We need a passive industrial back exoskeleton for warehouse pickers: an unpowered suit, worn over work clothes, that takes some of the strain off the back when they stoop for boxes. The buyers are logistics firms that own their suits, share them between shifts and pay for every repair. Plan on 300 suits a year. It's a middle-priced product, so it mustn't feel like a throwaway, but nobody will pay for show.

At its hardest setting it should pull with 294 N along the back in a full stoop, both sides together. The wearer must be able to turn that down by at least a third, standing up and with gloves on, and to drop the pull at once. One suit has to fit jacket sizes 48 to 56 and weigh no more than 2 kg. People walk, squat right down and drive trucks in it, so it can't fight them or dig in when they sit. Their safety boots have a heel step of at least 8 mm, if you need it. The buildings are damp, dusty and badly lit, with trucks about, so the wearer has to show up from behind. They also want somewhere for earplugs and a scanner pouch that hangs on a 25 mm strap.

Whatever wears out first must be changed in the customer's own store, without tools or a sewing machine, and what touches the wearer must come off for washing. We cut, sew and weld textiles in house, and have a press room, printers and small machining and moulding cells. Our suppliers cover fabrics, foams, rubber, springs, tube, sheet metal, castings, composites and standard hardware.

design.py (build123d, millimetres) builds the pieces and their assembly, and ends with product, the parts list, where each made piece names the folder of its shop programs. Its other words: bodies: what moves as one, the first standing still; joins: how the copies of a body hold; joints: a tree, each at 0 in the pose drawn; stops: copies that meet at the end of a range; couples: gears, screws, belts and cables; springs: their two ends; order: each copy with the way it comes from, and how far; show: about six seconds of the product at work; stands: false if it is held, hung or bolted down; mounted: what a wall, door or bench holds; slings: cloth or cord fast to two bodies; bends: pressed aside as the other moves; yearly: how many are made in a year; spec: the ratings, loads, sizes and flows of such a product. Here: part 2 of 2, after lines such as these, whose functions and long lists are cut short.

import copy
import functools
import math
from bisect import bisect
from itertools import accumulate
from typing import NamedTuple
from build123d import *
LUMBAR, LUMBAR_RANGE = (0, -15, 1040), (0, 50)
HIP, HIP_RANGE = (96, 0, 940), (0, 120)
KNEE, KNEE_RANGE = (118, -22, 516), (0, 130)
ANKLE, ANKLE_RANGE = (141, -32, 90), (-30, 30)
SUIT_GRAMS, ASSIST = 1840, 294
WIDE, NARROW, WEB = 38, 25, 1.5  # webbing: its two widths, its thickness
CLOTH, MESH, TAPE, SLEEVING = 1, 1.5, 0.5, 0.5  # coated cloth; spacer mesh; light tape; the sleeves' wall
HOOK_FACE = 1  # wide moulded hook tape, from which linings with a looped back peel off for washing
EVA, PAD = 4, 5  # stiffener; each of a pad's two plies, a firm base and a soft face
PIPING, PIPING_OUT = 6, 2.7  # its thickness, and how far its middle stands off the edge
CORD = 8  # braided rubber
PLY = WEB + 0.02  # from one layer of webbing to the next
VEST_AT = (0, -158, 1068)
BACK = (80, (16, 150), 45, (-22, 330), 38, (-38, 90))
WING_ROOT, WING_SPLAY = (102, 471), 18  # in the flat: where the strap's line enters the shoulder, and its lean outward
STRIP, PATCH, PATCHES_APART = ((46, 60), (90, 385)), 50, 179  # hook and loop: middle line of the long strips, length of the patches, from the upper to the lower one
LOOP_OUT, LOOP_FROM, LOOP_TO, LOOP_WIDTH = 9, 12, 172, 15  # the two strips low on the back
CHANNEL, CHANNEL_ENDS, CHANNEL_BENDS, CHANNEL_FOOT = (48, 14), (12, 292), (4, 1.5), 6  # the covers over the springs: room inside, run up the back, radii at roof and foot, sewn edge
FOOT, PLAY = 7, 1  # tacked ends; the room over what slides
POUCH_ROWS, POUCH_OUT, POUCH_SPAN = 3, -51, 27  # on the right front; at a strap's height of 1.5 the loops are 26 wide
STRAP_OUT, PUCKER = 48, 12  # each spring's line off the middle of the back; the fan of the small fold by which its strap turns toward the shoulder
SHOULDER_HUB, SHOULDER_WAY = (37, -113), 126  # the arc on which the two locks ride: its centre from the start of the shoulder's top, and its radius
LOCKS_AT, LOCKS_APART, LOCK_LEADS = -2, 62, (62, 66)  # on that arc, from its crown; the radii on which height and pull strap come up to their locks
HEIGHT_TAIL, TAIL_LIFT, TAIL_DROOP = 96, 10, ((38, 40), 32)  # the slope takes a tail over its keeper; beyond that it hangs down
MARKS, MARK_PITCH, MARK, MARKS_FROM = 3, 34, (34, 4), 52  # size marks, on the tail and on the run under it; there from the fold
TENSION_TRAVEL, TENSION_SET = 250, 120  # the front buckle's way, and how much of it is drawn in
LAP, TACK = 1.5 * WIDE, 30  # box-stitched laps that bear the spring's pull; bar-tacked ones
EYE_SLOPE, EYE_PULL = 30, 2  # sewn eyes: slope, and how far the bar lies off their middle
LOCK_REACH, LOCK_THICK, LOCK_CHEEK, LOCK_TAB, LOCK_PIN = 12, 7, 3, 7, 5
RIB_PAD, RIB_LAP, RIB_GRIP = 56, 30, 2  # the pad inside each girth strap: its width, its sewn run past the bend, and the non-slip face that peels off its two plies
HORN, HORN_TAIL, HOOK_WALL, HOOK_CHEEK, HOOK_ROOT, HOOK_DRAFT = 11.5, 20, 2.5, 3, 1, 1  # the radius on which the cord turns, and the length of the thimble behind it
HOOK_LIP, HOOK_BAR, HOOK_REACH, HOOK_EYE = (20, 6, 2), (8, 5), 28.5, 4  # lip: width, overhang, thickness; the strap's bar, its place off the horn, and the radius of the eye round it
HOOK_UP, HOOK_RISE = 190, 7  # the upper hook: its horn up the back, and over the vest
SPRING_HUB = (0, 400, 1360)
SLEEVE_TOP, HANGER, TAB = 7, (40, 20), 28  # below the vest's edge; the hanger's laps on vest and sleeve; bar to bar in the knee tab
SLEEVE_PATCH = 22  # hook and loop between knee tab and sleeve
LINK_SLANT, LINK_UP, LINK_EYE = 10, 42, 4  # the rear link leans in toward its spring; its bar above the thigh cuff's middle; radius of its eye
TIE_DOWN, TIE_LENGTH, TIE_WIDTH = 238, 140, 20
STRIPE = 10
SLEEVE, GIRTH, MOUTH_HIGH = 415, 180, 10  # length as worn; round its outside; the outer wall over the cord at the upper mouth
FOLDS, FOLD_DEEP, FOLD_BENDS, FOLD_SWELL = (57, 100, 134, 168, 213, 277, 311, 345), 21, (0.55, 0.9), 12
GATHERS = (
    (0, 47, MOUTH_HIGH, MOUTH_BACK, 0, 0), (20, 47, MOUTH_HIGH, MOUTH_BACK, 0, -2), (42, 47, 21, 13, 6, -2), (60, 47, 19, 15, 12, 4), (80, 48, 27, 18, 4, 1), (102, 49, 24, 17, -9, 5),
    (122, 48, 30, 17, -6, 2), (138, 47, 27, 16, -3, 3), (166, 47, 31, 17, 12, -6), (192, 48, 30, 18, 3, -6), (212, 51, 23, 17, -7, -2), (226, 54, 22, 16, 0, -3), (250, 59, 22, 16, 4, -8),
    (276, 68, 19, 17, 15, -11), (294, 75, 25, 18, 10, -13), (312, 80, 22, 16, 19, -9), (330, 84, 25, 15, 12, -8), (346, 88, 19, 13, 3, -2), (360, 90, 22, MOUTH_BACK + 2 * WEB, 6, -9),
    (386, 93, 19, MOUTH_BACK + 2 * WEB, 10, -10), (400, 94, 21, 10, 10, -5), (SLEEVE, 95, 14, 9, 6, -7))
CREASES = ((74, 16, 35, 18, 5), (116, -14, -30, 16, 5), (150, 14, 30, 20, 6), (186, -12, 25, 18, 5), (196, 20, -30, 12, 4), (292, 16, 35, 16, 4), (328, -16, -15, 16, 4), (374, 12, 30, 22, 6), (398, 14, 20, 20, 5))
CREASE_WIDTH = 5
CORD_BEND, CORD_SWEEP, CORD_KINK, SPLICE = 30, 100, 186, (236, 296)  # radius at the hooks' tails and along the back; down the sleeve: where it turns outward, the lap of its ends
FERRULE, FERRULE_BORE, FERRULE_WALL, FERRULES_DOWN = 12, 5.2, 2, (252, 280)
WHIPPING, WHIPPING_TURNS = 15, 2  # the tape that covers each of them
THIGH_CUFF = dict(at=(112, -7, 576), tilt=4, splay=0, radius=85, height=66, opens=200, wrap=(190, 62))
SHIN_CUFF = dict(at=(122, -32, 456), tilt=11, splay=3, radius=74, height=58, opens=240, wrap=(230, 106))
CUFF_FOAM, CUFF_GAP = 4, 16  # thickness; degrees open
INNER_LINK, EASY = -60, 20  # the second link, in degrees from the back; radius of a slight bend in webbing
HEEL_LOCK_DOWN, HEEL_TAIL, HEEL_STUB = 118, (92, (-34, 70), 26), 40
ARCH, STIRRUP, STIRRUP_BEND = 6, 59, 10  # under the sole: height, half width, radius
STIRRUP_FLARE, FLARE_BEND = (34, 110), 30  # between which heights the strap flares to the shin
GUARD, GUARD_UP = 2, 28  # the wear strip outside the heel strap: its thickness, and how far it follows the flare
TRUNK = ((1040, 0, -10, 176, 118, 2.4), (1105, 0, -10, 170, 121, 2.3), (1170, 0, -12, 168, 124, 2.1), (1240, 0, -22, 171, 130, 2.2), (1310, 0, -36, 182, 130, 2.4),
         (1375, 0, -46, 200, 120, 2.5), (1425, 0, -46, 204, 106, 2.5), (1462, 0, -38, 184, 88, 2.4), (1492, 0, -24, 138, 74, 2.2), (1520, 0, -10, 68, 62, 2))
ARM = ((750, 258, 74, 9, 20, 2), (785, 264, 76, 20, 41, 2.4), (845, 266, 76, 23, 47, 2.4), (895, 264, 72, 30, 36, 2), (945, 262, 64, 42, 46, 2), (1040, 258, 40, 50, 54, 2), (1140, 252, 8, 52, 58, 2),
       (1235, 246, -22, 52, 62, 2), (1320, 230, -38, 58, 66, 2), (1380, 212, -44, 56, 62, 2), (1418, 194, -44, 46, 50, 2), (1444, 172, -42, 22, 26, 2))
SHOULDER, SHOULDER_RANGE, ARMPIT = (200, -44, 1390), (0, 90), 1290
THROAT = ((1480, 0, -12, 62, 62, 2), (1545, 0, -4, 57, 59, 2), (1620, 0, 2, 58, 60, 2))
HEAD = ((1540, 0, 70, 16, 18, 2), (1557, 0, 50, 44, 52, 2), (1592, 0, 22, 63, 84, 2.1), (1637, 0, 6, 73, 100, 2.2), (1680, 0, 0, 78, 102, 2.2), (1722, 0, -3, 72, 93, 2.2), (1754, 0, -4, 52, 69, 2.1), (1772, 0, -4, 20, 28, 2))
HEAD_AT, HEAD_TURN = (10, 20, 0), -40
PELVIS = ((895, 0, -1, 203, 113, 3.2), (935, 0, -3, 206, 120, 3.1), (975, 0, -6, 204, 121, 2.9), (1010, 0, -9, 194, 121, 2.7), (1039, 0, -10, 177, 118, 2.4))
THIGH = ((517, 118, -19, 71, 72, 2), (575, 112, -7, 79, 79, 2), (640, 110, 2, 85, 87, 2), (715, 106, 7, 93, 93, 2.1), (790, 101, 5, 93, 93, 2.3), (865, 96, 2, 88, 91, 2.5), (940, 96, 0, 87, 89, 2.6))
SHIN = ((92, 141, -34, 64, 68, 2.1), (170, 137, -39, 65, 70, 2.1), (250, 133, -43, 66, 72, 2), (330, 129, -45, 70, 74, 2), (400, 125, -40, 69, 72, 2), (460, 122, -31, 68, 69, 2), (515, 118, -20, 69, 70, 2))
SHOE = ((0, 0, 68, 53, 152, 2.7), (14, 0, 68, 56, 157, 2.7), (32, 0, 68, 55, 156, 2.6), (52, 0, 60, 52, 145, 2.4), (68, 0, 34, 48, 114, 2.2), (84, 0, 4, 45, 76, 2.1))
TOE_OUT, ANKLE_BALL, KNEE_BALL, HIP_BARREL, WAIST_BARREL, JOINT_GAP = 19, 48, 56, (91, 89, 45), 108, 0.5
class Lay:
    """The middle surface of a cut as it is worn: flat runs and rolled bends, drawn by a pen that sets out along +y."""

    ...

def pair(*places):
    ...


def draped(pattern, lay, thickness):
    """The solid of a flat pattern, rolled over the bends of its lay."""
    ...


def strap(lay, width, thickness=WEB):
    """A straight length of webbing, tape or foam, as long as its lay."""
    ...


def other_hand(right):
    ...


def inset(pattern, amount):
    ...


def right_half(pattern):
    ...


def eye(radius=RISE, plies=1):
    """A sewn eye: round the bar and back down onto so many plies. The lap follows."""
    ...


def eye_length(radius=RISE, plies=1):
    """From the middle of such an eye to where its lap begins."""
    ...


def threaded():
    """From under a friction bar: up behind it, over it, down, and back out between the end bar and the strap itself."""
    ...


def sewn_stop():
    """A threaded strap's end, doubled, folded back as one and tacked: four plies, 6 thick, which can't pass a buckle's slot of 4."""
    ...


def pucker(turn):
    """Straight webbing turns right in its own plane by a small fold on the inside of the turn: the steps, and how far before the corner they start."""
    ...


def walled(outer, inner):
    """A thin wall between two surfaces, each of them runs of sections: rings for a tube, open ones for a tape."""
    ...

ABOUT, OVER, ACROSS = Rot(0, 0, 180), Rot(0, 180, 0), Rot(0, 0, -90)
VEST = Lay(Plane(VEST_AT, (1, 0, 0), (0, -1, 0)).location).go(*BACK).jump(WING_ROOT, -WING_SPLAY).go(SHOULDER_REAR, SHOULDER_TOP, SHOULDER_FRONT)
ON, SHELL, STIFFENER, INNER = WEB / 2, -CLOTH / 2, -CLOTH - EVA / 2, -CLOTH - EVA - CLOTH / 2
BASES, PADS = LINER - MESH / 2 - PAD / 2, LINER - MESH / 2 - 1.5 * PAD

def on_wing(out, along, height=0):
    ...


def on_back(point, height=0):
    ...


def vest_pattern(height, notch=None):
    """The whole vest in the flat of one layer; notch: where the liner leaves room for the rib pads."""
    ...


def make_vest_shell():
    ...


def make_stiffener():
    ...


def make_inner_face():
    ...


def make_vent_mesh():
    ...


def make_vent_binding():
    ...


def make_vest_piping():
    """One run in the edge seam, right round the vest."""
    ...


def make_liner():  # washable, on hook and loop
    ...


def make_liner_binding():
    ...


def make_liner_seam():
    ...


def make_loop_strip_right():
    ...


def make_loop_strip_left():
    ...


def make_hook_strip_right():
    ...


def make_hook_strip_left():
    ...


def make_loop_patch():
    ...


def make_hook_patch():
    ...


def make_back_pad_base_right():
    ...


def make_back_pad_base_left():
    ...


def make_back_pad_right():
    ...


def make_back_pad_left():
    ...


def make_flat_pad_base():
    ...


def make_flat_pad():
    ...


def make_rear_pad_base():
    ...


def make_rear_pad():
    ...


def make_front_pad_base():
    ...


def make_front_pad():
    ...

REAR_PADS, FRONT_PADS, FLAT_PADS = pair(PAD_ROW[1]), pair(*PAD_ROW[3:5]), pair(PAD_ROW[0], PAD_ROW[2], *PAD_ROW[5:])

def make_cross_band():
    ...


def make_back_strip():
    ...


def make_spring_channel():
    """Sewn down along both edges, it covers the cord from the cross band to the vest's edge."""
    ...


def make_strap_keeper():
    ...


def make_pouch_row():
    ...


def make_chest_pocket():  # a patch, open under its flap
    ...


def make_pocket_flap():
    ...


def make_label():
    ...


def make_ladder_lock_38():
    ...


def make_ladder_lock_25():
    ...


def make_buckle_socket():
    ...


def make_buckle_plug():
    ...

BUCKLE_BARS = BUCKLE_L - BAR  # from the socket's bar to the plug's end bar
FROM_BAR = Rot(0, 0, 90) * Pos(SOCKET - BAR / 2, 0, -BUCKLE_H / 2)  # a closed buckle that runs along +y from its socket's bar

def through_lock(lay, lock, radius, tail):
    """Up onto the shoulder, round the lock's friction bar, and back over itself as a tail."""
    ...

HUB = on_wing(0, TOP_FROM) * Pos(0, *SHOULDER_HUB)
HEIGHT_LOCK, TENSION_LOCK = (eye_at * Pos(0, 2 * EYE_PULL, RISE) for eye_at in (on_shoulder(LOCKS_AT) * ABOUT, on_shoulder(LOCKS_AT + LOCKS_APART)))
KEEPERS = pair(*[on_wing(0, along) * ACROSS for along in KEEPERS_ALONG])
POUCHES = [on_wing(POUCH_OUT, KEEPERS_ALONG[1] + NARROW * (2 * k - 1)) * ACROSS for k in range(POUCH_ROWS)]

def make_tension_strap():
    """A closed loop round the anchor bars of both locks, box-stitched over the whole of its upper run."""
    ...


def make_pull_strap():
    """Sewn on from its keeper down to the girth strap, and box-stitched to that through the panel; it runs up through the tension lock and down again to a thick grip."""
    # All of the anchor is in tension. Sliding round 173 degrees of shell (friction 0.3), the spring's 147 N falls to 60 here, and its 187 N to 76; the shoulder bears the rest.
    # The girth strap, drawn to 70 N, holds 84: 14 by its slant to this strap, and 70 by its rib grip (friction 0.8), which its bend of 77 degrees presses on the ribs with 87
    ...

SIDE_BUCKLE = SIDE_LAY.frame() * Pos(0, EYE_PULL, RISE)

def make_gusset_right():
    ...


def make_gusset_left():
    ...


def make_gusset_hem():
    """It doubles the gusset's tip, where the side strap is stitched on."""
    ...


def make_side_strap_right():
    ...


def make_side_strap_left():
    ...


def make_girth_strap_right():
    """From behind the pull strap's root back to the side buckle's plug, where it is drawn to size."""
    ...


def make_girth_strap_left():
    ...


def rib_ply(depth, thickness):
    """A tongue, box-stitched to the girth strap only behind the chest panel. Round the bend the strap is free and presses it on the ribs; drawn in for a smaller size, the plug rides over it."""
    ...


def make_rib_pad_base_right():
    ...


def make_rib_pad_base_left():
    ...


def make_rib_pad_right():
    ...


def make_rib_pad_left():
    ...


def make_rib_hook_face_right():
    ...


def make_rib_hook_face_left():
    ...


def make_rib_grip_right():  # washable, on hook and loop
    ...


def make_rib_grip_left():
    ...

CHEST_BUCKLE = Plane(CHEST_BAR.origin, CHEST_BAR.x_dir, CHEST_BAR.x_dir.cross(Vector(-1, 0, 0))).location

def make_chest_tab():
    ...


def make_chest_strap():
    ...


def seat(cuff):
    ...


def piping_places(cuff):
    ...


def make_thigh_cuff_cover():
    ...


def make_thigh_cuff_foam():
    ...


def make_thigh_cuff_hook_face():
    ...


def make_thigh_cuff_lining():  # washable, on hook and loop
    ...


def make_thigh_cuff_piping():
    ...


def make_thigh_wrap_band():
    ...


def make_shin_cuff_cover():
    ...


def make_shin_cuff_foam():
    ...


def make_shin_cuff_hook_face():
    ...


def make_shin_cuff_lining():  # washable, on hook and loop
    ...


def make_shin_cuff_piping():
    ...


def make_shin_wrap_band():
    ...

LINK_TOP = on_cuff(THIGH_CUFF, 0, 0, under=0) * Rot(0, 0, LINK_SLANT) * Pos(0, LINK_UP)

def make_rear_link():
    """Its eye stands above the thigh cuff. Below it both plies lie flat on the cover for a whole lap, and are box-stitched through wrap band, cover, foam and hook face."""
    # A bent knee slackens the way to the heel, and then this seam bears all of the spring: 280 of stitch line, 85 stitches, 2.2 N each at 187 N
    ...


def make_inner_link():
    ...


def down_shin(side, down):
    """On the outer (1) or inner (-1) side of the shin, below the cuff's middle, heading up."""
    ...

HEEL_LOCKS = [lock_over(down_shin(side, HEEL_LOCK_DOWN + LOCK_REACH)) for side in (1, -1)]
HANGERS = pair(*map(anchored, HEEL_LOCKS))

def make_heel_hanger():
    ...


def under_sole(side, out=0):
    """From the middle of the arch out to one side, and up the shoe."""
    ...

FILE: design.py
def stirrup(side):
    """From the middle of the arch up the shoe and into the flare; and the plane in which the strap goes on up the shin."""
    low, high = Vector(ANKLE[0] + side * STIRRUP, ANKLE[1], STIRRUP_FLARE[0]), down_shin(side, SHIN_CUFF["at"][2] - STIRRUP_FLARE[1])
    return under_sole(side).onto(Plane(low, (0, side, 0), Vector(0, side, 0).cross(high.position - low)).location, FLARE_BEND), high


def make_heel_strap():
    halves = []
    for side, tail in ((1, HEEL_TAIL), (-1, (HEEL_STUB,))):
        lay, high = stirrup(side)
        halves.append(lay.onto(high, FLARE_BEND).until(down_shin(side, HEEL_LOCK_DOWN + LOCK_REACH).position).go(*threaded(), *tail, *sewn_stop()))
    return strap(halves[0].led_by(*halves[1].steps), NARROW)


def make_heel_guard():
    """It lies between the heel strap and the floor, and is sewn to it only up the sides of the shoe, where no stitch is trodden on."""
    out = ON + GUARD / 2
    outer, inner = ([(step[0], step[1] - math.copysign(1, step[0]) * out) if isinstance(step, tuple) else step for step in stirrup(side)[0].steps] for side in (1, -1))
    return strap(Lay(under_sole(1, out).at).go(*outer, GUARD_UP).led_by(*inner, GUARD_UP), WIDE, GUARD)


# ---------------------------------------------------------------- springs
CORD_RISE, STRANDS = CORD / 2 + ON, CORD + 0.1  # from the middle of a tab to the cord's; between two strands that lie together
CORD_TURN = HORN + CORD / 2
CORD_APART = CORD_TURN - STRANDS  # each strand off the spring's line, between the hooks
SOCKET_BAR = LINK_TOP * Pos(0, 0, LINK_EYE)
HANG = (on_back((STRAP_OUT, 0), ON + CORD_RISE) * Pos(0, -PIPING)).position - SOCKET_BAR.position
SPRING_LEAN = math.degrees(math.atan(-HANG.Y / HANG.Z))
BELOW_VEST = Lay(on_back((0, 0), ON) * ABOUT).go(PIPING - 1, (-SPRING_LEAN, 15), SLEEVE_TOP - PIPING - 1)
SPRING = BELOW_VEST.frame() * ABOUT * Pos(0, 0, CORD_RISE)  # the top of both sleeves: x outward, y up along them, z away from the body
KNEE_BUCKLE = SPRING * Pos(Plane(SPRING).to_local_coords(SOCKET_BAR.position)) * Rot(0, 0, LINK_SLANT)  # its socket is on the cuff, with the finger bays just below the sleeve
KNEE_TAB = KNEE_BUCKLE * Pos(0, BUCKLE_BARS)
KNEE_HOOK = KNEE_TAB * Pos(0, TAB + HOOK_REACH) * ABOUT
SPRING_HEAD = on_back((STRAP_OUT, HOOK_UP), HOOK_RISE)


def hook_hollows():
    """What is open from above: the two troughs in which the strands lie, the inside of the thimble, and the room over the bar."""
    half, inside = WIDE / 2 + 1, HORN - HOOK_WALL
    with BuildPart(mode=Mode.PRIVATE) as hollows:
        with BuildSketch(Plane.XY.offset(-CORD / 2)):
            with Locations(*[(side * (HORN + half) / 2, -HORN_TAIL / 2) for side in (-1, 1)]):
                Rectangle(half - HORN, HORN_TAIL + 4 * HOOK_WALL)
            Circle(inside)
            with Locations((0, HOOK_WALL / 2)):
                RectangleRounded(2 * inside, HORN_TAIL - HOOK_WALL / 2, HOOK_WALL / 2, align=(Align.CENTER, Align.MAX))
        extrude(amount=CORD, taper=-HOOK_DRAFT)
        fillet(hollows.edges().group_by(Axis.Z)[0], HOOK_ROOT)
        with BuildSketch():
            with Locations((0, HOOK_REACH)):
                Rectangle(2 * half + 0.2, HOOK_BAR[0] + 2 * HOOK_WALL)
        extrude(amount=CORD / 2, taper=-HOOK_DRAFT)
    return hollows.part


def make_cord_hook():
    """A thimble in a frame. The cord turns round the horn, under a lip; the strap is sewn round the bar, in the same plane. Lip and strap leave 6.3, so the cord snaps in and stays when slack."""
    # At 187 N the bar has 20 MPa and the floor 22; at the proof load of 540 N they have 60 and 64, and the nylon bears 110
    half, deep, end = WIDE / 2 + 1, CORD + HOOK_WALL, HOOK_REACH + HOOK_BAR[0] / 2 + 1
    rim = Plane.XY.offset(CORD / 2)
    with BuildPart() as hook:
        with BuildSketch(rim):
            with Locations((0, (end - HORN_TAIL) / 2)):
                RectangleRounded(2 * (half + HOOK_CHEEK), end + HORN_TAIL, 2)
        extrude(amount=-deep, taper=HOOK_DRAFT)
        with BuildSketch(rim):  # the window in front of the horn
            Rectangle(2 * half, end + 1, align=(Align.CENTER, Align.MIN))
            Circle(HORN, mode=Mode.SUBTRACT)
            fillet(vertices().group_by(Axis.Y)[0], 2 * HOOK_ROOT)
        extrude(amount=-deep, taper=-HOOK_DRAFT, mode=Mode.SUBTRACT)
        add(hook_hollows(), mode=Mode.SUBTRACT)
        with BuildSketch(rim):  # the lip
            Rectangle(HOOK_LIP[0], HORN + HOOK_LIP[1], align=(Align.CENTER, Align.MIN))
            fillet(vertices().group_by(Axis.Y)[-1], HOOK_LIP[1])
            Circle(HORN - HOOK_WALL + 0.5, mode=Mode.SUBTRACT)
        extrude(amount=HOOK_LIP[2])
        with BuildSketch(Plane.YZ):
            with Locations((HOOK_REACH, 0)):
                SlotOverall(*HOOK_BAR)
        extrude(amount=half + HOOK_CHEEK / 2, both=True)
    return hook.part


def height_lay():
    """From a whole lap at the upper hook under the cross band, where it turns, through the height lock, and back as a tail."""
    root = VEST.carry(WING_ROOT, ON)
    corner = VEST.layer(ON).frame((STRAP_OUT, root.Y - (root.X - STRAP_OUT) / math.tan(math.radians(WING_SPLAY))))
    fold, early = pucker(WING_SPLAY)
    # It leaves the bar's underside on the tangent to the vest's hump
    hump, radius, spare = VEST.bends[1], VEST.bends[1].radius + ON, HOOK_BAR[0] - HOOK_BAR[1]
    centre = Vector(HOOK_REACH - HOOK_BAR[0] / 2 + HOOK_EYE - ON, hump.radius + HOOK_RISE)
    free = math.sqrt(centre.length ** 2 - (radius + HOOK_EYE) ** 2)
    lands = HOOK_UP + hump.radius * (math.atan(centre.X / centre.Y) + math.atan(free / (radius + HOOK_EYE)))
    lay = Lay(on_back((STRAP_OUT, lands), ON)).go((-math.degrees((hump.start.Y + hump.width - lands) / hump.radius), radius))
    lay.until(corner.position, short=early).go(*fold)
    through_lock(lay.onto(on_wing(0, 0, ON), BACK[-1][1] + ON), HEIGHT_LOCK, LOCK_LEADS[0], HEIGHT_TAIL)
    flat = free - spare - eye_length(HOOK_EYE)
    return lay.led_by(free, (180, HOOK_EYE), spare, (EYE_SLOPE, HOOK_EYE), *eye(HOOK_EYE)[1:], flat, (math.degrees((LAP - flat - 1) / radius), radius + PLY), 1)


def make_height_strap_right():
    """One straight length of webbing, box-stitched round the hook's bar; its tail has a stop, so that it can't run out of the lock."""
    return strap(height_lay().go(*TAIL_DROOP, *sewn_stop()), WIDE)


def make_height_strap_left():
    return other_hand(make_height_strap_right())


def make_size_mark():
    return strap(Lay().go(MARK[1]), MARK[0], TAPE)


def mark_places():
    lay = height_lay()
    past_fold = next(bend.start for bend in lay.bends if bend.across.X < 0)
    tail = [lay.frame(lay.pen - lay.way * (k * MARK_PITCH + MARK[1])) * Pos(0, 0, -ON - TAPE / 2) for k in range(MARKS)]
    under = [lay.frame(past_fold + lay.way * (MARKS_FROM + k * MARK_PITCH)) * Pos(0, -MARK[1] / 2, ON + TAPE / 2) for k in range(MARKS)]
    return pair(*tail, *under)


def make_sleeve_hanger():
    """It holds the sleeve's upper mouth to the vest; the cord slides through freely."""
    lay = Lay(on_back((STRAP_OUT, HANGER[0]), ON) * ABOUT)
    return strap(lay.go(HANGER[0], *BELOW_VEST.steps, HANGER[1]), WIDE)


def make_sleeve_flap():
    """From under the channel's roof into the sleeve's mouth, so that no cord lies bare between them."""
    lay = Lay(SPRING * Pos(STRAP_OUT, -HANGER[1], MOUTH_HIGH - SLEEVING / 2 - ON))
    return strap(lay.onto(on_back((0, 0), CHANNEL[1] - ON), EASY).until(on_back((0, CHANNEL_ENDS[0] + HANGER[1])).position), WIDE)


def gather(down):
    """The row of GATHERS for any place down the sleeve."""
    k = min(max(bisect([row[0] for row in GATHERS], down), 1), len(GATHERS) - 1)
    top, bottom = GATHERS[k - 1:k + 1]
    share = (1 - math.cos(math.pi * (down - top[0]) / (bottom[0] - top[0]))) / 2
    return [a + (b - a) * share for a, b in zip(top[1:], bottom[1:])]


def crease(down, aside):
    """How far the creases press the outer wall in."""
    spots = [(complex(aside - x, y - down) / complex(math.cos(math.radians(slant)), math.sin(math.radians(slant))), half, depth) for y, x, slant, half, depth in CREASES]
    return sum(depth * math.exp(-(spot.real / half) ** 2 - (spot.imag / CREASE_WIDTH) ** 2) for spot, half, depth in spots)


@functools.cache
def sleeve_section(down):
    """Points x + iz round the sleeve, half a stripe's width apart, from the stripe's middle on. Each section is as wide as it takes to have the sleeving's girth."""
    _, outer, back, _, stripe = gather(down)
    half, count = GIRTH / 5, round(2 * GIRTH / STRIPE)

    def point(turn):
        high = outer if math.cos(turn) > 0 else back
        full = 2 + 14 / high
        x, z = (f(turn) / (abs(math.sin(turn)) ** full + abs(math.cos(turn)) ** full) ** (1 / full) for f in (math.sin, math.cos))
        return complex(half * x, z * (high - crease(down, half * x) * (z > 0)))

    for _ in range(4):
        fine = [point(math.tau * k / 120) for k in range(121)]
        run = [0, *accumulate(abs(b - a) for a, b in zip(fine, fine[1:]))]
        half += (GIRTH - run[-1]) / 3.5
    spots = [(bisect(run, s := (stripe + run[-1] * k / count) % run[-1]) - 1, s) for k in range(count)]
    return [fine[i] + (fine[i + 1] - fine[i]) * (s - run[i]) / (run[i + 1] - run[i]) for i, s in spots]


def on_sleeve(down, depth, k):
    """The k-th point of a section, so deep inside the sleeve's outline."""
    ring, (middle, _, _, slant, _) = sleeve_section(down), gather(down)
    way = ring[(k + 1) % len(ring)] - ring[k - 1]
    spot = ring[k] - depth * 1j * way / abs(way)
    return Vector(middle + spot.real, math.tan(math.radians(slant)) * spot.real - down, spot.imag)


def sleeve_runs(lift):
    """Along the cloth, so far out from its middle: runs of (down, depth). At each fold it turns in, runs back up, turns again, and swells out from under the lip."""
    (lip, root), turns, runs, start = FOLD_BENDS, [math.pi * k / 4 for k in range(5)], [], 0
    stations = lambda a, b, step: [a + (b - a) * k / math.ceil(abs(b - a) / step) for k in range(math.ceil(abs(b - a) / step) + 1)]
    for before, end in zip((-FOLD_SWELL, *FOLDS), (*FOLDS, SLEEVE)):
        swell = lambda down: (lip + root) * (1 + math.cos(math.pi * min(max((down - before) / FOLD_SWELL, 0), 1)))
        runs.append([(down, swell(down) - lift) for down in stations(start, end, 2)])
        if end in FOLDS:
            start = end - FOLD_DEEP
            runs += [[(end + (lip + lift) * math.sin(t), lip - (lip + lift) * math.cos(t)) for t in turns], [(down, 2 * lip + lift) for down in stations(end, start, 2)],
                     [(start - (root - lift) * math.sin(t), 2 * lip + root - (root - lift) * math.cos(t)) for t in turns]]
    return runs


def flipped(right):
    with BuildPart() as piece:
        add(right.mirror(Plane.YZ))
    return piece.part


@functools.cache
def make_sleeve_right():
    """A plain straight tube, cut to length and pushed together over the cord by hand. It takes no tool, and pulls out straight again."""
    # The inner turn of a fold has a tenth less room round than the outer; the small wrinkles that take this up are left out
    def ring(down, depth):
        count = len(sleeve_section(down))
        return Edge.make_spline([on_sleeve(down, depth, k - count // 2) for k in range(count)], periodic=True, parameters=list(range(count + 1)))
    return walled(*[[[ring(*spot) for spot in run] for run in sleeve_runs(lift)] for lift in (SLEEVING / 2, -SLEEVING / 2)])


def make_sleeve_left():
    return flipped(make_sleeve_right())


TIE_RISE = gather(TIE_DOWN)[1] + SLEEVING / 2 + ON


def make_sleeve_tie():
    return strap(Lay(SPRING * Pos(TIE_LENGTH / 2, -TIE_DOWN, TIE_RISE) * Rot(0, 0, 90)).go(TIE_LENGTH), TIE_WIDTH)


@functools.cache
def make_stripe_right():
    """Tape along the sleeve's outer wall, through every fold and over the tie."""
    def across(down, depth, lift):
        share = (1 + math.cos(math.pi * min(max((abs(down - TIE_DOWN) - TIE_WIDTH / 2 - 2) / FOOT * 2, 0), 1))) / 2
        points = [on_sleeve(down, depth, k) for k in (-1, 0, 1)]
        return Edge.make_spline([p + Vector(0, 0, share * (TIE_RISE + ON + lift - p.Z)) for p in points], parameters=[0, 1, 2])
    return walled(*[[[across(*spot, lift) for spot in run] for run in sleeve_runs(SLEEVING / 2 + lift)] for lift in (TAPE, 0)])


def make_stripe_left():
    return flipped(make_stripe_right())


def by_hook(hook, aside, along):
    return Plane(SPRING).to_local_coords((hook * Pos(aside, along)).position)


CORD_TAIL = HORN_TAIL + 8  # from a horn to where the strands may turn
SLANT_TOP = Vector(STRAP_OUT, -CORD_KINK)
SLANT = (by_hook(KNEE_HOOK, 0, -CORD_TAIL) - SLANT_TOP).normalized()


def in_sleeve(down, aside):
    """A point beside the slanted run of the spring."""
    return SLANT_TOP + SLANT * ((down - CORD_KINK) / -SLANT.Y) + SLANT.rotate(Axis.Z, 90) * aside


def up_the_channel(side):
    """One strand, from where it slants up to the upper horn: (corner, radius)."""
    hollow = VEST.bends[0]
    on_vest = lambda y, on: Plane(SPRING).to_local_coords((on_back((STRAP_OUT + side * CORD_APART, y), ON + CORD_RISE) * Pos(0, on)).position)
    kink = SLANT_TOP + Vector(side * CORD_APART, side * CORD_APART * SLANT.X / (1 - SLANT.Y))
    return [(kink, CORD_SWEEP), (on_vest(0, -PIPING), CORD_SWEEP), (on_vest(hollow.start.Y, hollow.width / 2), CORD_SWEEP),
            (by_hook(SPRING_HEAD, side * CORD_TURN, -CORD_TAIL), CORD_BEND), (by_hook(SPRING_HEAD, side * CORD_TURN, 0), 0)]


@functools.cache
def make_spring_cord_right():
    """One length, closed into a ring round both horns; its ends lap in two ferrules."""
    # The hook at the knee points down, so its -x is the sleeve's outer side
    inner = [(in_sleeve(SPLICE[1], -CORD_APART), 0), *up_the_channel(-1)]
    outer = [*up_the_channel(1)[::-1], (by_hook(KNEE_HOOK, -CORD_TURN, -CORD_TAIL), CORD_BEND), (by_hook(KNEE_HOOK, -CORD_TURN, 0), 0)]
    lap = [(by_hook(KNEE_HOOK, CORD_TURN, 0), 0), (by_hook(KNEE_HOOK, CORD_TURN, -CORD_TAIL), CORD_BEND), (in_sleeve(SPLICE[0], -CORD_TURN), 0)]
    with BuildPart() as piece:
        with BuildLine() as path:
            for corners, radii in (zip(*strand) for strand in (inner, outer, lap)):
                FilletPolyline(corners, radius=radii[1:-1])
            for hook in (SPRING_HEAD, KNEE_HOOK):
                ThreePointArc(by_hook(hook, -CORD_TURN, 0), by_hook(hook, 0, CORD_TURN), by_hook(hook, CORD_TURN, 0))
        with BuildSketch(Plane(inner[0][0], z_dir=SLANT)):
            Circle(CORD / 2)
        sweep(path=path.wire())
    return piece.part


def make_spring_cord_left():
    return flipped(make_spring_cord_right())


def make_cord_ferrule():
    """As swaged, and drawn as far into the two strands as it squeezes them."""
    with BuildPart() as ferrule:
        with BuildSketch(Plane.YZ):
            SlotCenterToCenter(STRANDS, FERRULE_BORE + 2 * FERRULE_WALL)
            with GridLocations(STRANDS, 0, 2, 1):
                Circle(FERRULE_BORE / 2, mode=Mode.SUBTRACT)
        extrude(amount=FERRULE / 2, both=True)
        fillet(ferrule.edges().filter_by(Plane.YZ), FERRULE_WALL / 4)
    return ferrule.part


def make_whipping_band():
    """Wound over a ferrule, so that it doesn't chafe the sleeve, and tacked to itself; it bears no load."""
    radius = FERRULE_BORE / 2 + FERRULE_WALL + TAPE / 2
    turns = [step for k in range(2 * WHIPPING_TURNS) for step in ((-180, radius + k * (TAPE + 0.02) / 2), STRANDS)]
    return strap(Lay(Pos(0, -STRANDS / 2, radius)).go(STRANDS, *turns), WHIPPING, TAPE)


def ferrule_place(down):
    return SPRING * Plane(in_sleeve(down, -CORD_APART - STRANDS / 2), SLANT, (0, 0, 1)).location


FERRULES = pair(*map(ferrule_place, FERRULES_DOWN))


def make_knee_tab():
    """A closed loop round the bars of the lower hook and the buckle's plug, with three bar tacks through its lap; each of its two runs bears half of the spring."""
    lay = Lay(KNEE_TAB * Pos(0, TAB - HOOK_BAR[0] / 2, CORD_RISE - PLY) * ABOUT)
    return strap(lay.go(TAB - HOOK_BAR[0] / 2 + 1, (-180, CORD_RISE - PLY / 2), TAB + 1, (-180, CORD_RISE), TAB), WIDE)


def sleeve_patch(ply):
    """Hook and loop holds the sleeve's lower end to the back of the knee tab. Peeled off and pushed up, the sleeve bares ferrules, cord and hook."""
    return strap(Lay(KNEE_TAB * Pos(0, (TAB - SLEEVE_PATCH) / 2, -CORD_RISE - ply * WEB)).go(SLEEVE_PATCH), WIDE)


def make_sleeve_hook_patch():
    return sleeve_patch(1)


def make_sleeve_loop_patch():
    return sleeve_patch(2)


# ---------------------------------------------------------------- the fitting dummy, a prop
def limb(rows):
    """A smooth solid through level sections."""
    def section(z, x, y, a, b, full):
        swell = lambda v: math.copysign(abs(v) ** (2 / full), v)
        return Wire([Edge.make_spline([(x + a * swell(math.cos(t)), y + b * swell(math.sin(t)), z) for t in ((k + 0.5) * math.pi / 8 for k in range(16))], periodic=True, parameters=list(range(17)))])
    return Solid.make_loft([section(*row) for row in rows])


def fan(centre, start, end, x0=-400, x1=400, reach=500):
    """The room between two rays from an axis; angles from straight down toward the front."""
    angles = [math.radians(start + (end - start) * k / 4) for k in range(5)]
    points = [(x0, centre[1], centre[2]), *[(x0, centre[1] + reach * math.sin(a), centre[2] - reach * math.cos(a)) for a in angles]]
    return Solid.extrude(Face(Wire.make_polygon(points)), (x1 - x0, 0, 0))


def barrel(centre, radius, half, edge):
    drum = Solid.make_cylinder(radius, 2 * half, Plane((centre[0] - half, *centre[1:]), z_dir=(1, 0, 0)))
    return drum.fillet(edge, drum.edges().filter_by(GeomType.CIRCLE))


def ball(centre, radius):
    return Pos(centre) * Rot(0, 90, 0) * Solid.make_sphere(radius)


def waist(gap=0):
    return Pos(LUMBAR) * Solid.revolve(Face(Wire([(e := Edge.make_ellipse(TRUNK[0][3] - 12 + gap, WAIST_BARREL + gap, start_angle=0, end_angle=180)), Edge.make_line(e @ 1, e @ 0)])), 360, Axis.X)


def under_cuff(cuff):
    # The wrap band draws a cuff 2 to 3 % under the leg's size; the flesh that gives way is a groove in the dummy
    inner, half, rim = cuff["radius"] - CLOTH - CUFF_FOAM - HOOK_FACE - MESH, cuff["height"] / 2 + 0.05, cuff["radius"] - PIPING
    side = [(inner, half), (rim, half), (rim, half + PIPING), (rim + 30, half + PIPING)]
    section = Face(Wire.make_polygon([(r, 0, z) for r, z in side] + [(r, 0, -z) for r, z in side[::-1]]))
    return seat(cuff) * Solid.revolve(section, 360, Axis.Z)


def make_dummy_trunk():
    pressed = draped(right_half(inset(vest_pattern(0), -PIPING).face()), VEST, -2 * (PADS - PAD / 2)).moved(VEST.at)
    body = (limb(TRUNK) - pressed - worn(rib_ply(0, 2 * PAD + HOOK_FACE + RIB_GRIP)) - waist(JOINT_GAP) - fan(LUMBAR, 60, 121)).fuse(limb(ARM).split(Plane.XY.offset(ARMPIT), Keep.TOP))
    half = (body & Solid.make_box(SHOULDER[0], 800, 2000).moved(Pos(0, -400))).solids().sort_by(SortBy.VOLUME)[-1]
    with BuildPart() as trunk:
        add(half)
        mirror(about=Plane.YZ)
        add(limb(THROAT))
        add(Pos(HEAD_AT) * Rot(0, 0, HEAD_TURN) * limb(HEAD))
    return trunk.part


@functools.cache
def make_dummy_arm_right():
    with BuildPart() as arm:
        add(limb(ARM))
        split(bisect_by=Plane.YZ.offset(SHOULDER[0] + JOINT_GAP))
    return arm.part


def make_dummy_pelvis():
    radius, half, edge = (size + JOINT_GAP for size in HIP_BARREL)
    down = extrude(Pos(HIP) * RectangleRounded(2 * half + 1, 2 * radius + 1, edge), -radius)
    body = limb(PELVIS).fuse(waist() & fan(LUMBAR, 80, 280)) - (fan(LUMBAR, 58, 91) - waist())
    for tool in (barrel(HIP, radius, half, edge), fan(HIP, -1, 205, HIP[0] - half - 1, HIP[0] + half + 1), down):
        body = body - tool - tool.mirror(Plane.YZ)
    with BuildPart() as pelvis:
        add(body.solids().sort_by(SortBy.VOLUME)[-1])
    return pelvis.part


@functools.cache
def make_dummy_thigh_right():
    with BuildPart() as thigh:
        add(limb(THIGH) - under_cuff(THIGH_CUFF) - fan(KNEE, -105, -80))
        add(ball(KNEE, KNEE_BALL))
        add(barrel(HIP, *HIP_BARREL))
    return thigh.part


@functools.cache
def make_dummy_shin_right():
    with BuildPart() as shin:
        add(limb(SHIN) - under_cuff(SHIN_CUFF) - fan(KNEE, -100, -75) - ball(KNEE, KNEE_BALL + JOINT_GAP))
        for tool in (fan(ANKLE, -118, 118), ball(ANKLE, ANKLE_BALL + JOINT_GAP)):
            add(tool, mode=Mode.SUBTRACT)
    return shin.part


@functools.cache
def make_dummy_shoe_right():
    with BuildPart() as shoe:
        add(Pos(*ANKLE[:2]) * Rot(0, 0, -TOE_OUT) * limb(SHOE))
        add(ball(ANKLE, ANKLE_BALL))
        lay = under_sole(1, STIRRUP_BEND - ON).go(SHOE[-1][0])
        arch = strap(lay.led_by(*lay.steps), WIDE + 0.2, 2 * STIRRUP_BEND)  # the hollow before a work boot's heel, and what the strap presses in
        add(arch.at * arch, mode=Mode.SUBTRACT)
    return shoe.part


def make_dummy_arm_left():
    return flipped(make_dummy_arm_right())


def make_dummy_thigh_left():
    return flipped(make_dummy_thigh_right())


def make_dummy_shin_left():
    return flipped(make_dummy_shin_right())


def make_dummy_shoe_left():
    return flipped(make_dummy_shoe_right())


def worn(piece):
    """A piece at the place that its lay gives it."""
    return piece.at * piece


def on_both(piece):
    """A symmetric piece, on the right and on the left."""
    return [place * piece for place in pair(piece.at)]


if __name__ == "__main__":
    lock_38, lock_25, socket, plug = make_ladder_lock_38(), make_ladder_lock_25(), make_buckle_socket(), make_buckle_plug()
    channel, back_strip_piece, keeper, pouch_row, size_mark = make_spring_channel(), make_back_strip(), make_strap_keeper(), make_pouch_row(), make_size_mark()
    flat_base, rear_base, front_base = make_flat_pad_base(), make_rear_pad_base(), make_front_pad_base()
    flat_pad, rear_pad, front_pad = make_flat_pad(), make_rear_pad(), make_front_pad()
    hook, loop_patch, hook_patch = make_cord_hook(), make_loop_patch(), make_hook_patch()
    ferrule, whipping, hanger, thigh_piping, shin_piping = make_cord_ferrule(), make_whipping_band(), make_heel_hanger(), make_thigh_cuff_piping(), make_shin_cuff_piping()
    buckles = [place * FROM_BAR for place in (*pair(KNEE_BUCKLE), *pair(SIDE_BUCKLE), CHEST_BUCKLE)]
    assembly = Compound(children=[
        worn(make_vest_shell()),  # Vest shell-1
        worn(make_stiffener()),  # Stiffener-1
        worn(make_inner_face()),  # Inner face-1
        worn(make_vent_mesh()),  # Vent mesh-1
        worn(make_vent_binding()),  # Vent binding-1
        Pos(VEST_AT) * make_vest_piping(),  # Vest piping-1
        worn(make_loop_strip_right()),  # Loop strip right-1
        worn(make_loop_strip_left()),  # Loop strip left-1
        *[place * loop_patch for place in pair(loop_patch.at, loop_patch.at * Pos(0, PATCHES_APART))],  # Loop patch
        worn(make_liner()),  # Liner-1
        worn(make_liner_binding()),  # Liner binding-1
        *on_both(make_liner_seam()),  # Liner seam
        worn(make_hook_strip_right()),  # Hook strip right-1
        worn(make_hook_strip_left()),  # Hook strip left-1
        *[place * hook_patch for place in pair(hook_patch.at, hook_patch.at * Pos(0, PATCHES_APART))],  # Hook patch
        worn(make_back_pad_base_right()),  # Back pad base right-1
        worn(make_back_pad_base_left()),  # Back pad base left-1
        *[place * rear_base.at * rear_base for place in REAR_PADS],  # Rear pad base
        *[place * flat_base.at * flat_base for place in FLAT_PADS],  # Flat pad base
        *[place * front_base.at * front_base for place in FRONT_PADS],  # Front pad base
        worn(make_back_pad_right()),  # Back pad right-1
        worn(make_back_pad_left()),  # Back pad left-1
        *[place * rear_pad.at * rear_pad for place in REAR_PADS],  # Rear pad
        *[place * flat_pad.at * flat_pad for place in FLAT_PADS],  # Flat pad
        *[place * front_pad.at * front_pad for place in FRONT_PADS],  # Front pad
        worn(make_cross_band()),  # Cross band-1
        *[place * back_strip_piece for place in pair(back_strip_piece.at * Pos(LOOP_OUT, 0))],  # Back strip
        *[place * keeper.at * keeper for place in KEEPERS],  # Strap keeper
        *[place * channel for place in pair(VEST.at * Pos(STRAP_OUT, 0))],  # Spring channel
        *[place * pouch_row.at * pouch_row for place in POUCHES],  # Pouch row
        worn(make_chest_pocket()),  # Chest pocket-1
        worn(make_pocket_flap()),  # Pocket flap-1
        worn(make_label()),  # Label-1
        worn(make_gusset_right()),  # Gusset right-1

        worn(make_gusset_left()),  # Gusset left-1
        *on_both(make_gusset_hem()),  # Gusset hem
        worn(make_side_strap_right()),  # Side strap right-1
        worn(make_side_strap_left()),  # Side strap left-1
        worn(make_girth_strap_right()),  # Girth strap right-1
        worn(make_girth_strap_left()),  # Girth strap left-1
        worn(make_rib_pad_base_right()),  # Rib pad base right-1
        worn(make_rib_pad_base_left()),  # Rib pad base left-1
        worn(make_rib_pad_right()),  # Rib pad right-1
        worn(make_rib_pad_left()),  # Rib pad left-1
        worn(make_rib_hook_face_right()),  # Rib hook face right-1
        worn(make_rib_hook_face_left()),  # Rib hook face left-1
        worn(make_rib_grip_right()),  # Rib grip right-1
        worn(make_rib_grip_left()),  # Rib grip left-1
        worn(make_chest_tab()),  # Chest tab-1
        worn(make_chest_strap()),  # Chest strap-1
        *[place * socket for place in buckles],  # Buckle socket
        *[place * plug for place in buckles],  # Buckle plug
        worn(make_height_strap_right()),  # Height strap right-1
        worn(make_height_strap_left()),  # Height strap left-1
        *[place * size_mark for place in mark_places()],  # Size mark
        *on_both(make_tension_strap()),  # Tension strap
        *on_both(make_pull_strap()),  # Pull strap
        *[place * lock_38 for place in (*pair(TENSION_LOCK), *pair(HEIGHT_LOCK))],  # Ladder lock 38
        SPRING * make_spring_cord_right(),  # Spring cord right-1
        SPRING * make_spring_cord_left(),  # Spring cord left-1
        *[place * ferrule for place in FERRULES],  # Cord ferrule
        *[place * whipping.at * whipping for place in FERRULES],  # Whipping band
        *[place * hook for place in pair(SPRING_HEAD, KNEE_HOOK)],  # Cord hook
        *on_both(make_sleeve_hanger()),  # Sleeve hanger
        *on_both(make_sleeve_flap()),  # Sleeve flap
        *on_both(make_knee_tab()),  # Knee tab
        *on_both(make_sleeve_hook_patch()),  # Sleeve hook patch
        *on_both(make_sleeve_loop_patch()),  # Sleeve loop patch
        SPRING * make_sleeve_right(),  # Sleeve right-1
        SPRING * make_sleeve_left(),  # Sleeve left-1
        SPRING * make_stripe_right(),  # Stripe right-1
        SPRING * make_stripe_left(),  # Stripe left-1
        worn(make_sleeve_tie()),  # Sleeve tie-1
        *on_both(make_thigh_cuff_cover()),  # Thigh cuff cover
        *on_both(make_thigh_cuff_foam()),  # Thigh cuff foam
        *on_both(make_thigh_cuff_hook_face()),  # Thigh cuff hook face
        *on_both(make_thigh_cuff_lining()),  # Thigh cuff lining
        *[place * thigh_piping for place in piping_places(THIGH_CUFF)],  # Thigh cuff piping
        *on_both(make_thigh_wrap_band()),  # Thigh wrap band
        *on_both(make_shin_cuff_cover()),  # Shin cuff cover
        *on_both(make_shin_cuff_foam()),  # Shin cuff foam
        *on_both(make_shin_cuff_hook_face()),  # Shin cuff hook face
        *on_both(make_shin_cuff_lining()),  # Shin cuff lining
        *[place * shin_piping for place in piping_places(SHIN_CUFF)],  # Shin cuff piping
        *on_both(make_shin_wrap_band()),  # Shin wrap band
        *on_both(make_rear_link()),  # Rear link
        *on_both(make_inner_link()),  # Inner link
        *[place * hanger.at * hanger for place in HANGERS],  # Heel hanger
        *[place * lock_25 for place in pair(*HEEL_LOCKS)],  # Ladder lock 25
        *on_both(make_heel_strap()),  # Heel strap
        *on_both(make_heel_guard()),  # Heel guard
        make_dummy_trunk(),  # Dummy trunk-1
        make_dummy_arm_right(),  # Dummy arm right-1
        make_dummy_arm_left(),  # Dummy arm left-1
        make_dummy_pelvis(),  # Dummy pelvis-1
        make_dummy_thigh_right(),  # Dummy thigh right-1
        make_dummy_thigh_left(),  # Dummy thigh left-1
        make_dummy_shin_right(),  # Dummy shin right-1
        make_dummy_shin_left(),  # Dummy shin left-1
        make_dummy_shoe_right(),  # Dummy shoe right-1
        make_dummy_shoe_left(),  # Dummy shoe left-1
    ])


# ---------------------------------------------------------------- the product
GREY, BLACK, ORANGE, SLATE = "#434248 fabric", "#1a191b fabric", "#f06a22 fabric", "#6b6972 fabric"


def made(material, finish, *names):
    return {name: {"folder": name.lower().replace(" ", "_"), "material": material, "finish": finish} for name in names}


def handed(*names):
    return [f"{name} {side}" for name in names for side in ("right", "left")]


def bought(what, material, finish, grams, *names):
    return {name: {"bought": what, "material": material, "finish": finish, "grams": grams} for name in names}


def bought_pair(what, material, finish, grams, name):
    """Goods by the metre, cut to length for each side."""
    return {f"{name} {side}": {"bought": f"{what}, for the {side} spring", "material": material, "finish": finish, "grams": grams} for side in ("right", "left")}


PIECES = {
    **made("fabric", GREY, "Vest shell", "Chest pocket", "Pocket flap", "Thigh cuff cover", "Shin cuff cover", "Gusset hem", *handed("Gusset")),  # Oxford 600D, PU coated
    **made("fabric", BLACK, "Spring channel"),  # the same in black
    **made("fabric", GREY, "Inner face"),  # Oxford 300D, PU coated
    **made("fabric", SLATE, "Liner", "Vent mesh", "Shin cuff lining"),  # spacer mesh; the cuff lining's has a looped back
    **made("fabric", BLACK, "Thigh cuff lining", *handed("Rib grip")),  # spacer mesh with a non-slip face of silicone and a looped back
    **made("fabric", ORANGE, "Vent binding", "Size mark", "Liner seam"),
    **made("fabric", "#d8d8d8 fabric", "Label"),
    **made("fabric", BLACK, "Cross band", "Back strip", "Strap keeper", "Pouch row", "Chest tab", "Chest strap", "Tension strap", "Pull strap", "Knee tab", "Whipping band", "Sleeve tie",
           "Sleeve hanger", "Sleeve flap", "Rear link", "Inner link", "Heel hanger", "Heel strap", "Heel guard", *handed("Height strap", "Side strap", "Girth strap")),  # polyester webbing and tape
    **made("fabric", BLACK, "Loop patch", "Hook patch", "Sleeve loop patch", "Sleeve hook patch", "Thigh wrap band", "Shin wrap band", "Thigh cuff hook face", "Shin cuff hook face",
           *handed("Loop strip", "Hook strip", "Rib hook face")),  # hook and loop tape
    **made("foam", "#2c2b2e foam", "Stiffener", "Thigh cuff foam", "Shin cuff foam", "Rear pad base", "Flat pad base", "Front pad base", *handed("Back pad base", "Rib pad base")),  # EVA
    **made("foam", SLATE, "Rear pad", "Flat pad", "Front pad", *handed("Back pad", "Rib pad")),  # mesh-faced polyurethane foam
    **made("PA6-GF30", "black plastic", "Cord hook"),
    **bought("edge binding tape, orange, 3.35 m", "fabric", ORANGE, 19.5, "Liner binding"),
    **bought("reflective piping 6 mm with 10 mm flange, orange, 3.4 m", "fabric", ORANGE, 34, "Vest piping"),
    **bought("reflective piping 6 mm with 10 mm flange, orange, 0.51 m", "fabric", ORANGE, 5, "Thigh cuff piping"),
    **bought("reflective piping 6 mm with 10 mm flange, orange, 0.44 m", "fabric", ORANGE, 4.5, "Shin cuff piping"),
    **bought_pair(f"seamless woven polyester sleeving, {GIRTH / 2:g} mm flat, 0.79 m", "fabric", "#333236 fabric", 45, "Sleeve"),
    **bought_pair(f"reflective tape {STRIPE} mm, orange, 0.8 m", "fabric", ORANGE, 3, "Stripe"),
    # Half the ring is 580 long as worn, and 570 free. A stoop adds 215 to its way: 18 % with the tension let out and 62 % with all drawn in, where the two strands
    # of a side pull about 74 and 147 N on a lever of 110 to 130. The whole range of lumbar and hip adds 352, or 86 % at the most; the braid locks at 100.
    # The sleeve hangs on the vest, so the tension takes nothing from the 370 that it stores, and it never goes taut
    **bought_pair(f"braided rubber shock cord {CORD} mm, 1.2 m", "rubber", BLACK, 65, "Spring cord"),
    **bought(f"double swaging ferrule for {CORD} mm shock cord, aluminium", "aluminium", "aluminium", 3, "Cord ferrule"),
    **bought("side-release buckle 38 mm, acetal, black", "pom", "black plastic", 6.4, "Buckle socket"),
    **bought("side-release buckle 38 mm, acetal, black", "pom", "black plastic", 5.6, "Buckle plug"),
    **bought("ladder lock 38 mm, acetal, black", "pom", "black plastic", 6, "Ladder lock 38"),
    **bought("ladder lock 25 mm, acetal, black", "pom", "black plastic", 4, "Ladder lock 25"),
}
DUMMY_GRAMS = {"Dummy trunk": 2600, "Dummy pelvis": 800, **dict.fromkeys(handed("Dummy arm"), 400), **dict.fromkeys(handed("Dummy thigh"), 750), **dict.fromkeys(handed("Dummy shin"), 550), **dict.fromkeys(handed("Dummy shoe"), 600)}
PIECES.update({name: {"bought": "fitting dummy with torque hinges, 1800 mm, size 52", "material": "HDPE", "finish": "#55524e plastic" if "shoe" in name else "#7a797f plastic", "grams": grams, "prop": True}
               for name, grams in DUMMY_GRAMS.items()})

SIDES = (("right", 1), ("left", 2))
CUFF_LAYERS = ("cuff lining", "cuff hook face", "cuff foam", "cuff cover", "wrap band")
UP, DOWN, BEHIND, AHEAD, UP_THE_SLEEVE = [0, 0, 1], [0, 0, -1], [0, -1, 0], [0, 1, 0], [0, -0.1, -1]


def share(name, count, n=1):
    """The copies of a piece on side n, of which each side has count."""
    return [f"{name}-{(n - 1) * count + k + 1}" for k in range(count)]


def ones(*names):
    return [f"{name}-1" for name in names]


def buckle(n):
    return [f"Buckle socket-{n}", f"Buckle plug-{n}"]


def cuff_copies(cuff, n):
    return [*[f"{cuff} {layer}-{n}" for layer in CUFF_LAYERS], *share(f"{cuff} cuff piping", 2, n)]


def sew(base, *others):
    """Cloth on cloth, or webbing in a sewn eye round a buckle's bar."""
    return [[other, base, "sew"] for other in others]


def tie(base, *others):
    # A whipping is wound on; a strap is only threaded round a friction bar, and the cord's ring is only slipped round its two horns
    return [[other, base, "tie"] for other in others]


def lay_down(copies, way=None, travel=300):
    return [{"put": copies, "from": way, "travel": travel} if way else {"put": copies}]


def by_hand(how, *copies):
    return [{"put": [name], "in_place": how} for name in copies]


def aside(name, *steps):
    return [{"group": name, "steps": sum(steps, [])}]


ON_SHELL = [*share("Back strip", 2), *share("Strap keeper", len(KEEPERS)), *share("Pouch row", POUCH_ROWS), *ones("Cross band", "Chest pocket", "Pocket flap")]
ON_INNER = [*ones("Vent mesh", "Label", *handed("Loop strip", "Gusset")), *share("Loop patch", 4)]
BASE_COPIES, PAD_COPIES = ([*ones(*handed(f"Back {ply}")), *share(f"Rear {ply}", len(REAR_PADS)), *share(f"Flat {ply}", len(FLAT_PADS)), *share(f"Front {ply}", len(FRONT_PADS))]
                           for ply in ("pad base", "pad"))
HOOK_COPIES = [*ones(*handed("Hook strip")), *share("Hook patch", 4)]

bodies = {"right foot": [], "pelvis": ["Dummy pelvis-1"], "trunk": [
    *ones("Dummy trunk", "Vest shell", "Stiffener", "Inner face", "Vest piping", "Vent binding", "Liner", "Liner binding", "Chest tab", "Chest strap"),
    *share("Gusset hem", 2), *share("Liner seam", 2), *ON_SHELL, *ON_INNER, *BASE_COPIES, *PAD_COPIES, *HOOK_COPIES, *buckle(5)]}
joins = [*sew("Vest shell-1", "Stiffener-1", "Vest piping-1", "Chest tab-1", "Chest strap-1", *ON_SHELL), *sew("Inner face-1", "Stiffener-1", "Vest piping-1", *ON_INNER),
         *sew("Vent mesh-1", "Vent binding-1"), *sew("Liner-1", "Liner binding-1", *share("Liner seam", 2), *HOOK_COPIES), *sew("Chest tab-1", "Buckle socket-5"), *tie("Chest strap-1", "Buckle plug-5"),
         *sew("Liner-1", *BASE_COPIES), *[[*plies, "sew"] for plies in zip(PAD_COPIES, BASE_COPIES)]]  # quilted through both plies
slings, springs, bends, on_sleeves, on_vest, units, dressing = [], [], [], [], [], [], []

for side, n in SIDES:
    cord, height, sleeve, stripe, side_strap, girth, *rib_pad = ones(*[
        f"{name} {side}" for name in ("Spring cord", "Height strap", "Sleeve", "Stripe", "Side strap", "Girth strap", "Rib pad base", "Rib pad", "Rib hook face", "Rib grip")])
    tab, tab_patch, sleeve_loops, sleeve_hanger, flap, tension, pull, heel, guard, rear_link, inner_link = [f"{name}-{n}" for name in (
        "Knee tab", "Sleeve hook patch", "Sleeve loop patch", "Sleeve hanger", "Sleeve flap", "Tension strap", "Pull strap", "Heel strap", "Heel guard", "Rear link", "Inner link")]
    hangers, heel_locks, ferrules, whippings, (head, knee_hook) = (share(name, 2, n) for name in ("Heel hanger", "Ladder lock 25", "Cord ferrule", "Whipping band", "Cord hook"))
    marks, channel_cover, links = share("Size mark", 2 * MARKS, n), f"Spring channel-{n}", [rear_link, inner_link]
    tension_lock, height_lock, knee_buckle, side_buckle = f"Ladder lock 38-{n}", f"Ladder lock 38-{n + 2}", buckle(n), buckle(n + 2)
    bodies[f"{side} foot"] = [f"Dummy shoe {side}-1", heel, guard]
    bodies[f"{side} shin"] = [f"Dummy shin {side}-1", *cuff_copies("Shin", n), *hangers, *heel_locks]
    bodies[f"{side} thigh"] = [f"Dummy thigh {side}-1", *cuff_copies("Thigh", n), *links, *knee_buckle, tab, knee_hook, tab_patch, sleeve_loops, cord, *ferrules, *whippings, sleeve, stripe]
    bodies[f"{side} tensioner"], bodies[f"{side} spring head"] = [tension_lock, tension, height_lock, height, *marks], [head]
    bodies[f"{side} arm"] = [f"Dummy arm {side}-1"]
    bodies["trunk"] += [side_strap, girth, *rib_pad, *side_buckle, pull, channel_cover, sleeve_hanger, flap]
    for cuff in ("Thigh", "Shin"):
        lining, hooks, foam, cover, wrap, *piping = cuff_copies(cuff, n)
        joins += [*sew(foam, hooks, cover), *sew(cover, wrap, *piping), *sew(wrap, *links)]  # the wrap band's free end closes on its own start by hook and loop
        joins += sew(hooks, lining)  # no seam but hook and loop; the lining is pressed in last
        units += aside(f"{side} {cuff.lower()} cuff", lay_down([hooks]), by_hand("sewn", foam, cover, *piping, lining))
    joins += [*sew(f"Loop strip {side}-1", f"Hook strip {side}-1"), *[[*two, "sew"] for two in zip(share("Hook patch", 2, n), share("Loop patch", 2, n))], *sew(tab_patch, sleeve_loops),  # no seam but hook and loop, which peels off
              *sew(f"Gusset {side}-1", side_strap, f"Gusset hem-{n}"), *sew(side_strap, side_buckle[0]), *sew(girth, "Inner face-1"), *tie(girth, side_buckle[1]),
              *[[*plies, "sew"] for plies in zip(rib_pad, (girth, *rib_pad))],
              *sew("Vest shell-1", channel_cover, sleeve_hanger), *sew(flap, channel_cover, stripe), *sew(sleeve, sleeve_hanger, flap, stripe, sleeve_loops, "Sleeve tie-1"), *sew(stripe, "Sleeve tie-1"),
              *sew(tab, tab_patch), *sew(height, *marks),
              # The way of the load, from the chest to the sole
              *sew(pull, "Vest shell-1"), *tie(pull, tension_lock), *sew(tension, tension_lock, height_lock), *tie(height, height_lock), *sew(height, head), *tie(cord, head, knee_hook),
              *[[ferrule, cord, "crimp"] for ferrule in ferrules], *[[*two, "tie"] for two in zip(whippings, ferrules)], *sew(tab, knee_hook, knee_buckle[1]), *sew(rear_link, knee_buckle[0], f"Thigh cuff cover-{n}"),
              *sew(f"Shin wrap band-{n}", *hangers), *[[*two, "sew"] for two in zip(hangers, heel_locks)], *tie(heel, *heel_locks), *sew(heel, guard)]
    # The cord is the spring, and bends round the buttock like a sling; the sleeve unfolds with it, and the pull strap runs through its lock
    hand = 1 if side == "right" else -1
    ends = [(place * Pos(0, CORD_TURN)).position for place in (SPRING_HEAD, KNEE_HOOK)]
    springs.append({"copy": cord, **{key: [f"{side} {body}", [hand * p.X, p.Y, p.Z]] for key, body, p in zip(("from", "to"), ("spring head", "thigh"), ends)}})
    bends.append([cord, channel_cover])
    slings += [[pull, "trunk", f"{side} tensioner"], [height, f"{side} tensioner", f"{side} spring head"], [cord, f"{side} spring head", f"{side} thigh"],
               *[[name, "trunk", f"{side} thigh"] for name in (sleeve, stripe)], *[[name, f"{side} thigh", f"{side} shin"] for name in links], [heel, f"{side} shin", f"{side} foot"]]
    on_sleeves += by_hand("sewn", stripe, sleeve_loops, sleeve_hanger, flap, channel_cover)
    on_vest += [*lay_down([height_lock, tension_lock], UP), *by_hand("sewn", tension, pull)]
    units += [*aside(f"{side} knee module", lay_down([f"@{side} thigh cuff"]), lay_down([f"@{side} shin cuff"], DOWN), lay_down(knee_buckle, BEHIND),
                     by_hand("sewn", f"Shin wrap band-{n}", rear_link, f"Thigh wrap band-{n}", inner_link),
                     lay_down(heel_locks, BEHIND), by_hand("sewn", *hangers), by_hand("threaded", heel), by_hand("sewn", guard)),
              *aside(f"{side} girth strap", lay_down([girth]), *[lay_down([ply], BEHIND) for ply in rib_pad]),
              # The ring is the spare part. No needle comes near it: it goes over its hooks when their seams are done
              *aside(f"{side} ring", lay_down(ferrules), by_hand("threaded", cord), by_hand("wound", *whippings)),
              *aside(f"{side} spring", lay_down([head, knee_hook]), lay_down([tab], BEHIND), by_hand("sewn", tab_patch, height, *marks), lay_down([f"@{side} ring"], BEHIND))]
    dressing += [*lay_down(side_buckle, BEHIND), *by_hand("sewn", side_strap), *lay_down([f"@{side} girth strap"], AHEAD),
                 *lay_down([f"@{side} spring"], UP_THE_SLEEVE, 600), *lay_down([f"@{side} knee module"], BEHIND)]
bodies["right thigh"].append("Sleeve tie-1")  # it rides on the two sleeves, not on the thighs
slings.append(["Sleeve tie-1", "right thigh", "left thigh"])
order = [
    *aside("inner face", lay_down(["Inner face-1"]), by_hand("sewn", *ON_INNER, "Vent binding-1", *share("Gusset hem", 2))),
    *aside("liner", lay_down(["Liner-1"]), by_hand("sewn", *HOOK_COPIES, *share("Liner seam", 2)), *[lay_down([pad], DOWN) for pad in (*BASE_COPIES, *PAD_COPIES)], by_hand("sewn", "Liner binding-1")),
    # The sleeving is sewn while it is empty and straight, pushed over the machine's arm (a cylinder arm; a feed-up-the-arm for the stripe), so each seam takes one wall only
    *aside("sleeves", lay_down(ones(*handed("Sleeve"))), by_hand("sewn", "Sleeve tie-1"), on_sleeves),
    *aside("vest", lay_down(["Vest shell-1"]), by_hand("sewn", *ON_SHELL, "@sleeves", "Stiffener-1", "Vest piping-1", "@inner face"),
           lay_down(buckle(5), AHEAD), by_hand("sewn", "Chest tab-1"), lay_down(["Chest strap-1"], AHEAD), on_vest, lay_down(["@liner"], DOWN)),
    *units, *lay_down(ones(*DUMMY_GRAMS)), *lay_down(["@vest"], UP), *dressing]


def hinge(name, on, moves, at, way, span):
    """One of the wearer's joints; + is flexion."""
    return {"name": name, "type": "hinge", "on": on, "moves": moves, "at": [at[0] * (-1 if "left" in name else 1), *at[1:]], "axis": [way, 0, 0], "range": list(span),
            "holds_by": [bodies[on][0], bodies[moves][0]]}


joints = [hinge("right ankle", "right foot", "right shin", ANKLE, -1, ANKLE_RANGE), hinge("right knee", "right shin", "right thigh", KNEE, 1, KNEE_RANGE),
          hinge("right hip", "right thigh", "pelvis", HIP, -1, HIP_RANGE), hinge("lumbar", "pelvis", "trunk", LUMBAR, -1, LUMBAR_RANGE),
          hinge("left hip", "pelvis", "left thigh", HIP, 1, HIP_RANGE), hinge("left knee", "left thigh", "left shin", KNEE, -1, KNEE_RANGE),
          hinge("left ankle", "left shin", "left foot", ANKLE, 1, ANKLE_RANGE),
          *[hinge(f"dummy's {side} arm", "trunk", f"{side} arm", SHOULDER, 1, SHOULDER_RANGE) for side, _ in SIDES]]  # the suit leaves the arms free
stops, couples = [], []
SPRING_WAY = math.dist(SPRING_HUB[1:], tuple(SPRING_HEAD.position)[1:])
for (side, n), hub in zip(SIDES, pair(HUB)):
    ends = [math.degrees(way / SHOULDER_WAY) for way in (-TENSION_SET, TENSION_TRAVEL - TENSION_SET)]
    # Drawing the pull strap in takes both locks forward over the shoulder, and the height strap draws the spring's head as far up its channel.
    joints += [{"name": f"{side} tension", "type": "hinge", "on": "trunk", "moves": f"{side} tensioner", "at": list(hub.position), "axis": list(-Plane(hub).x_dir),
                "range": ends, "holds_by": [f"Ladder lock 38-{n}", f"Pull strap-{n}"]},
               {"name": f"spring head in its channel, {side}", "type": "hinge", "on": "trunk", "moves": f"{side} spring head", "at": list(SPRING_HUB), "axis": [-1, 0, 0],
                "range": [end * SHOULDER_WAY / SPRING_WAY for end in ends]}]
    couples.append({"follows": f"spring head in its channel, {side}", "drive": f"{side} tension", "ratio": SHOULDER_WAY / SPRING_WAY, "between": [share("Cord hook", 2, n)[0], f"Height strap {side}-1"]})
    stops += [{"joint": f"{side} tension", "at": end, "between": [f"Ladder lock 38-{lock}", keeper]} for end, lock, keeper in zip(ends, (n + 2, n), share("Strap keeper", 2, n))]


def pose(seconds, lumbar, hip, knee, ankle, tension):
    legs = {f"{side} {name}": value for side, _ in SIDES for name, value in dict(hip=hip, knee=knee, ankle=ankle, tension=math.degrees(tension / SHOULDER_WAY)).items()}
    return {"move": {"lumbar": lumbar, **legs, **{f"dummy's {side} arm": lumbar + hip - knee + ankle for side, _ in SIDES}}, "seconds": seconds}


# The suit is passive: it has no drives, cables, boards or supply. The wearer stretches the rubber as he bends, and it helps him up again.
product = {
    "name": "Passive back exoskeleton",
    "yearly": 300,
    "pieces": PIECES, "bodies": bodies, "joins": joins, "joints": joints, "stops": stops, "couples": couples, "slings": slings, "springs": springs, "bends": bends, "order": order,
    "stands": False, "mounted": ["Dummy shoe right-1"],
    "spec": {"grams": SUIT_GRAMS, "loads": [{"on": name, "newtons": ASSIST / 2, "way": UP} for _, n in SIDES for name in (share("Cord hook", 2, n)[1], f"Buckle socket-{n}")]},
    "show": [pose(0.7, 0, 0, 0, 0, 30), pose(2.5, 20, 61, 24, 6, 30), pose(2.5, 0, 0, 0, 0, 30), pose(0.7, 0, 0, 0, 0, 0)],
}
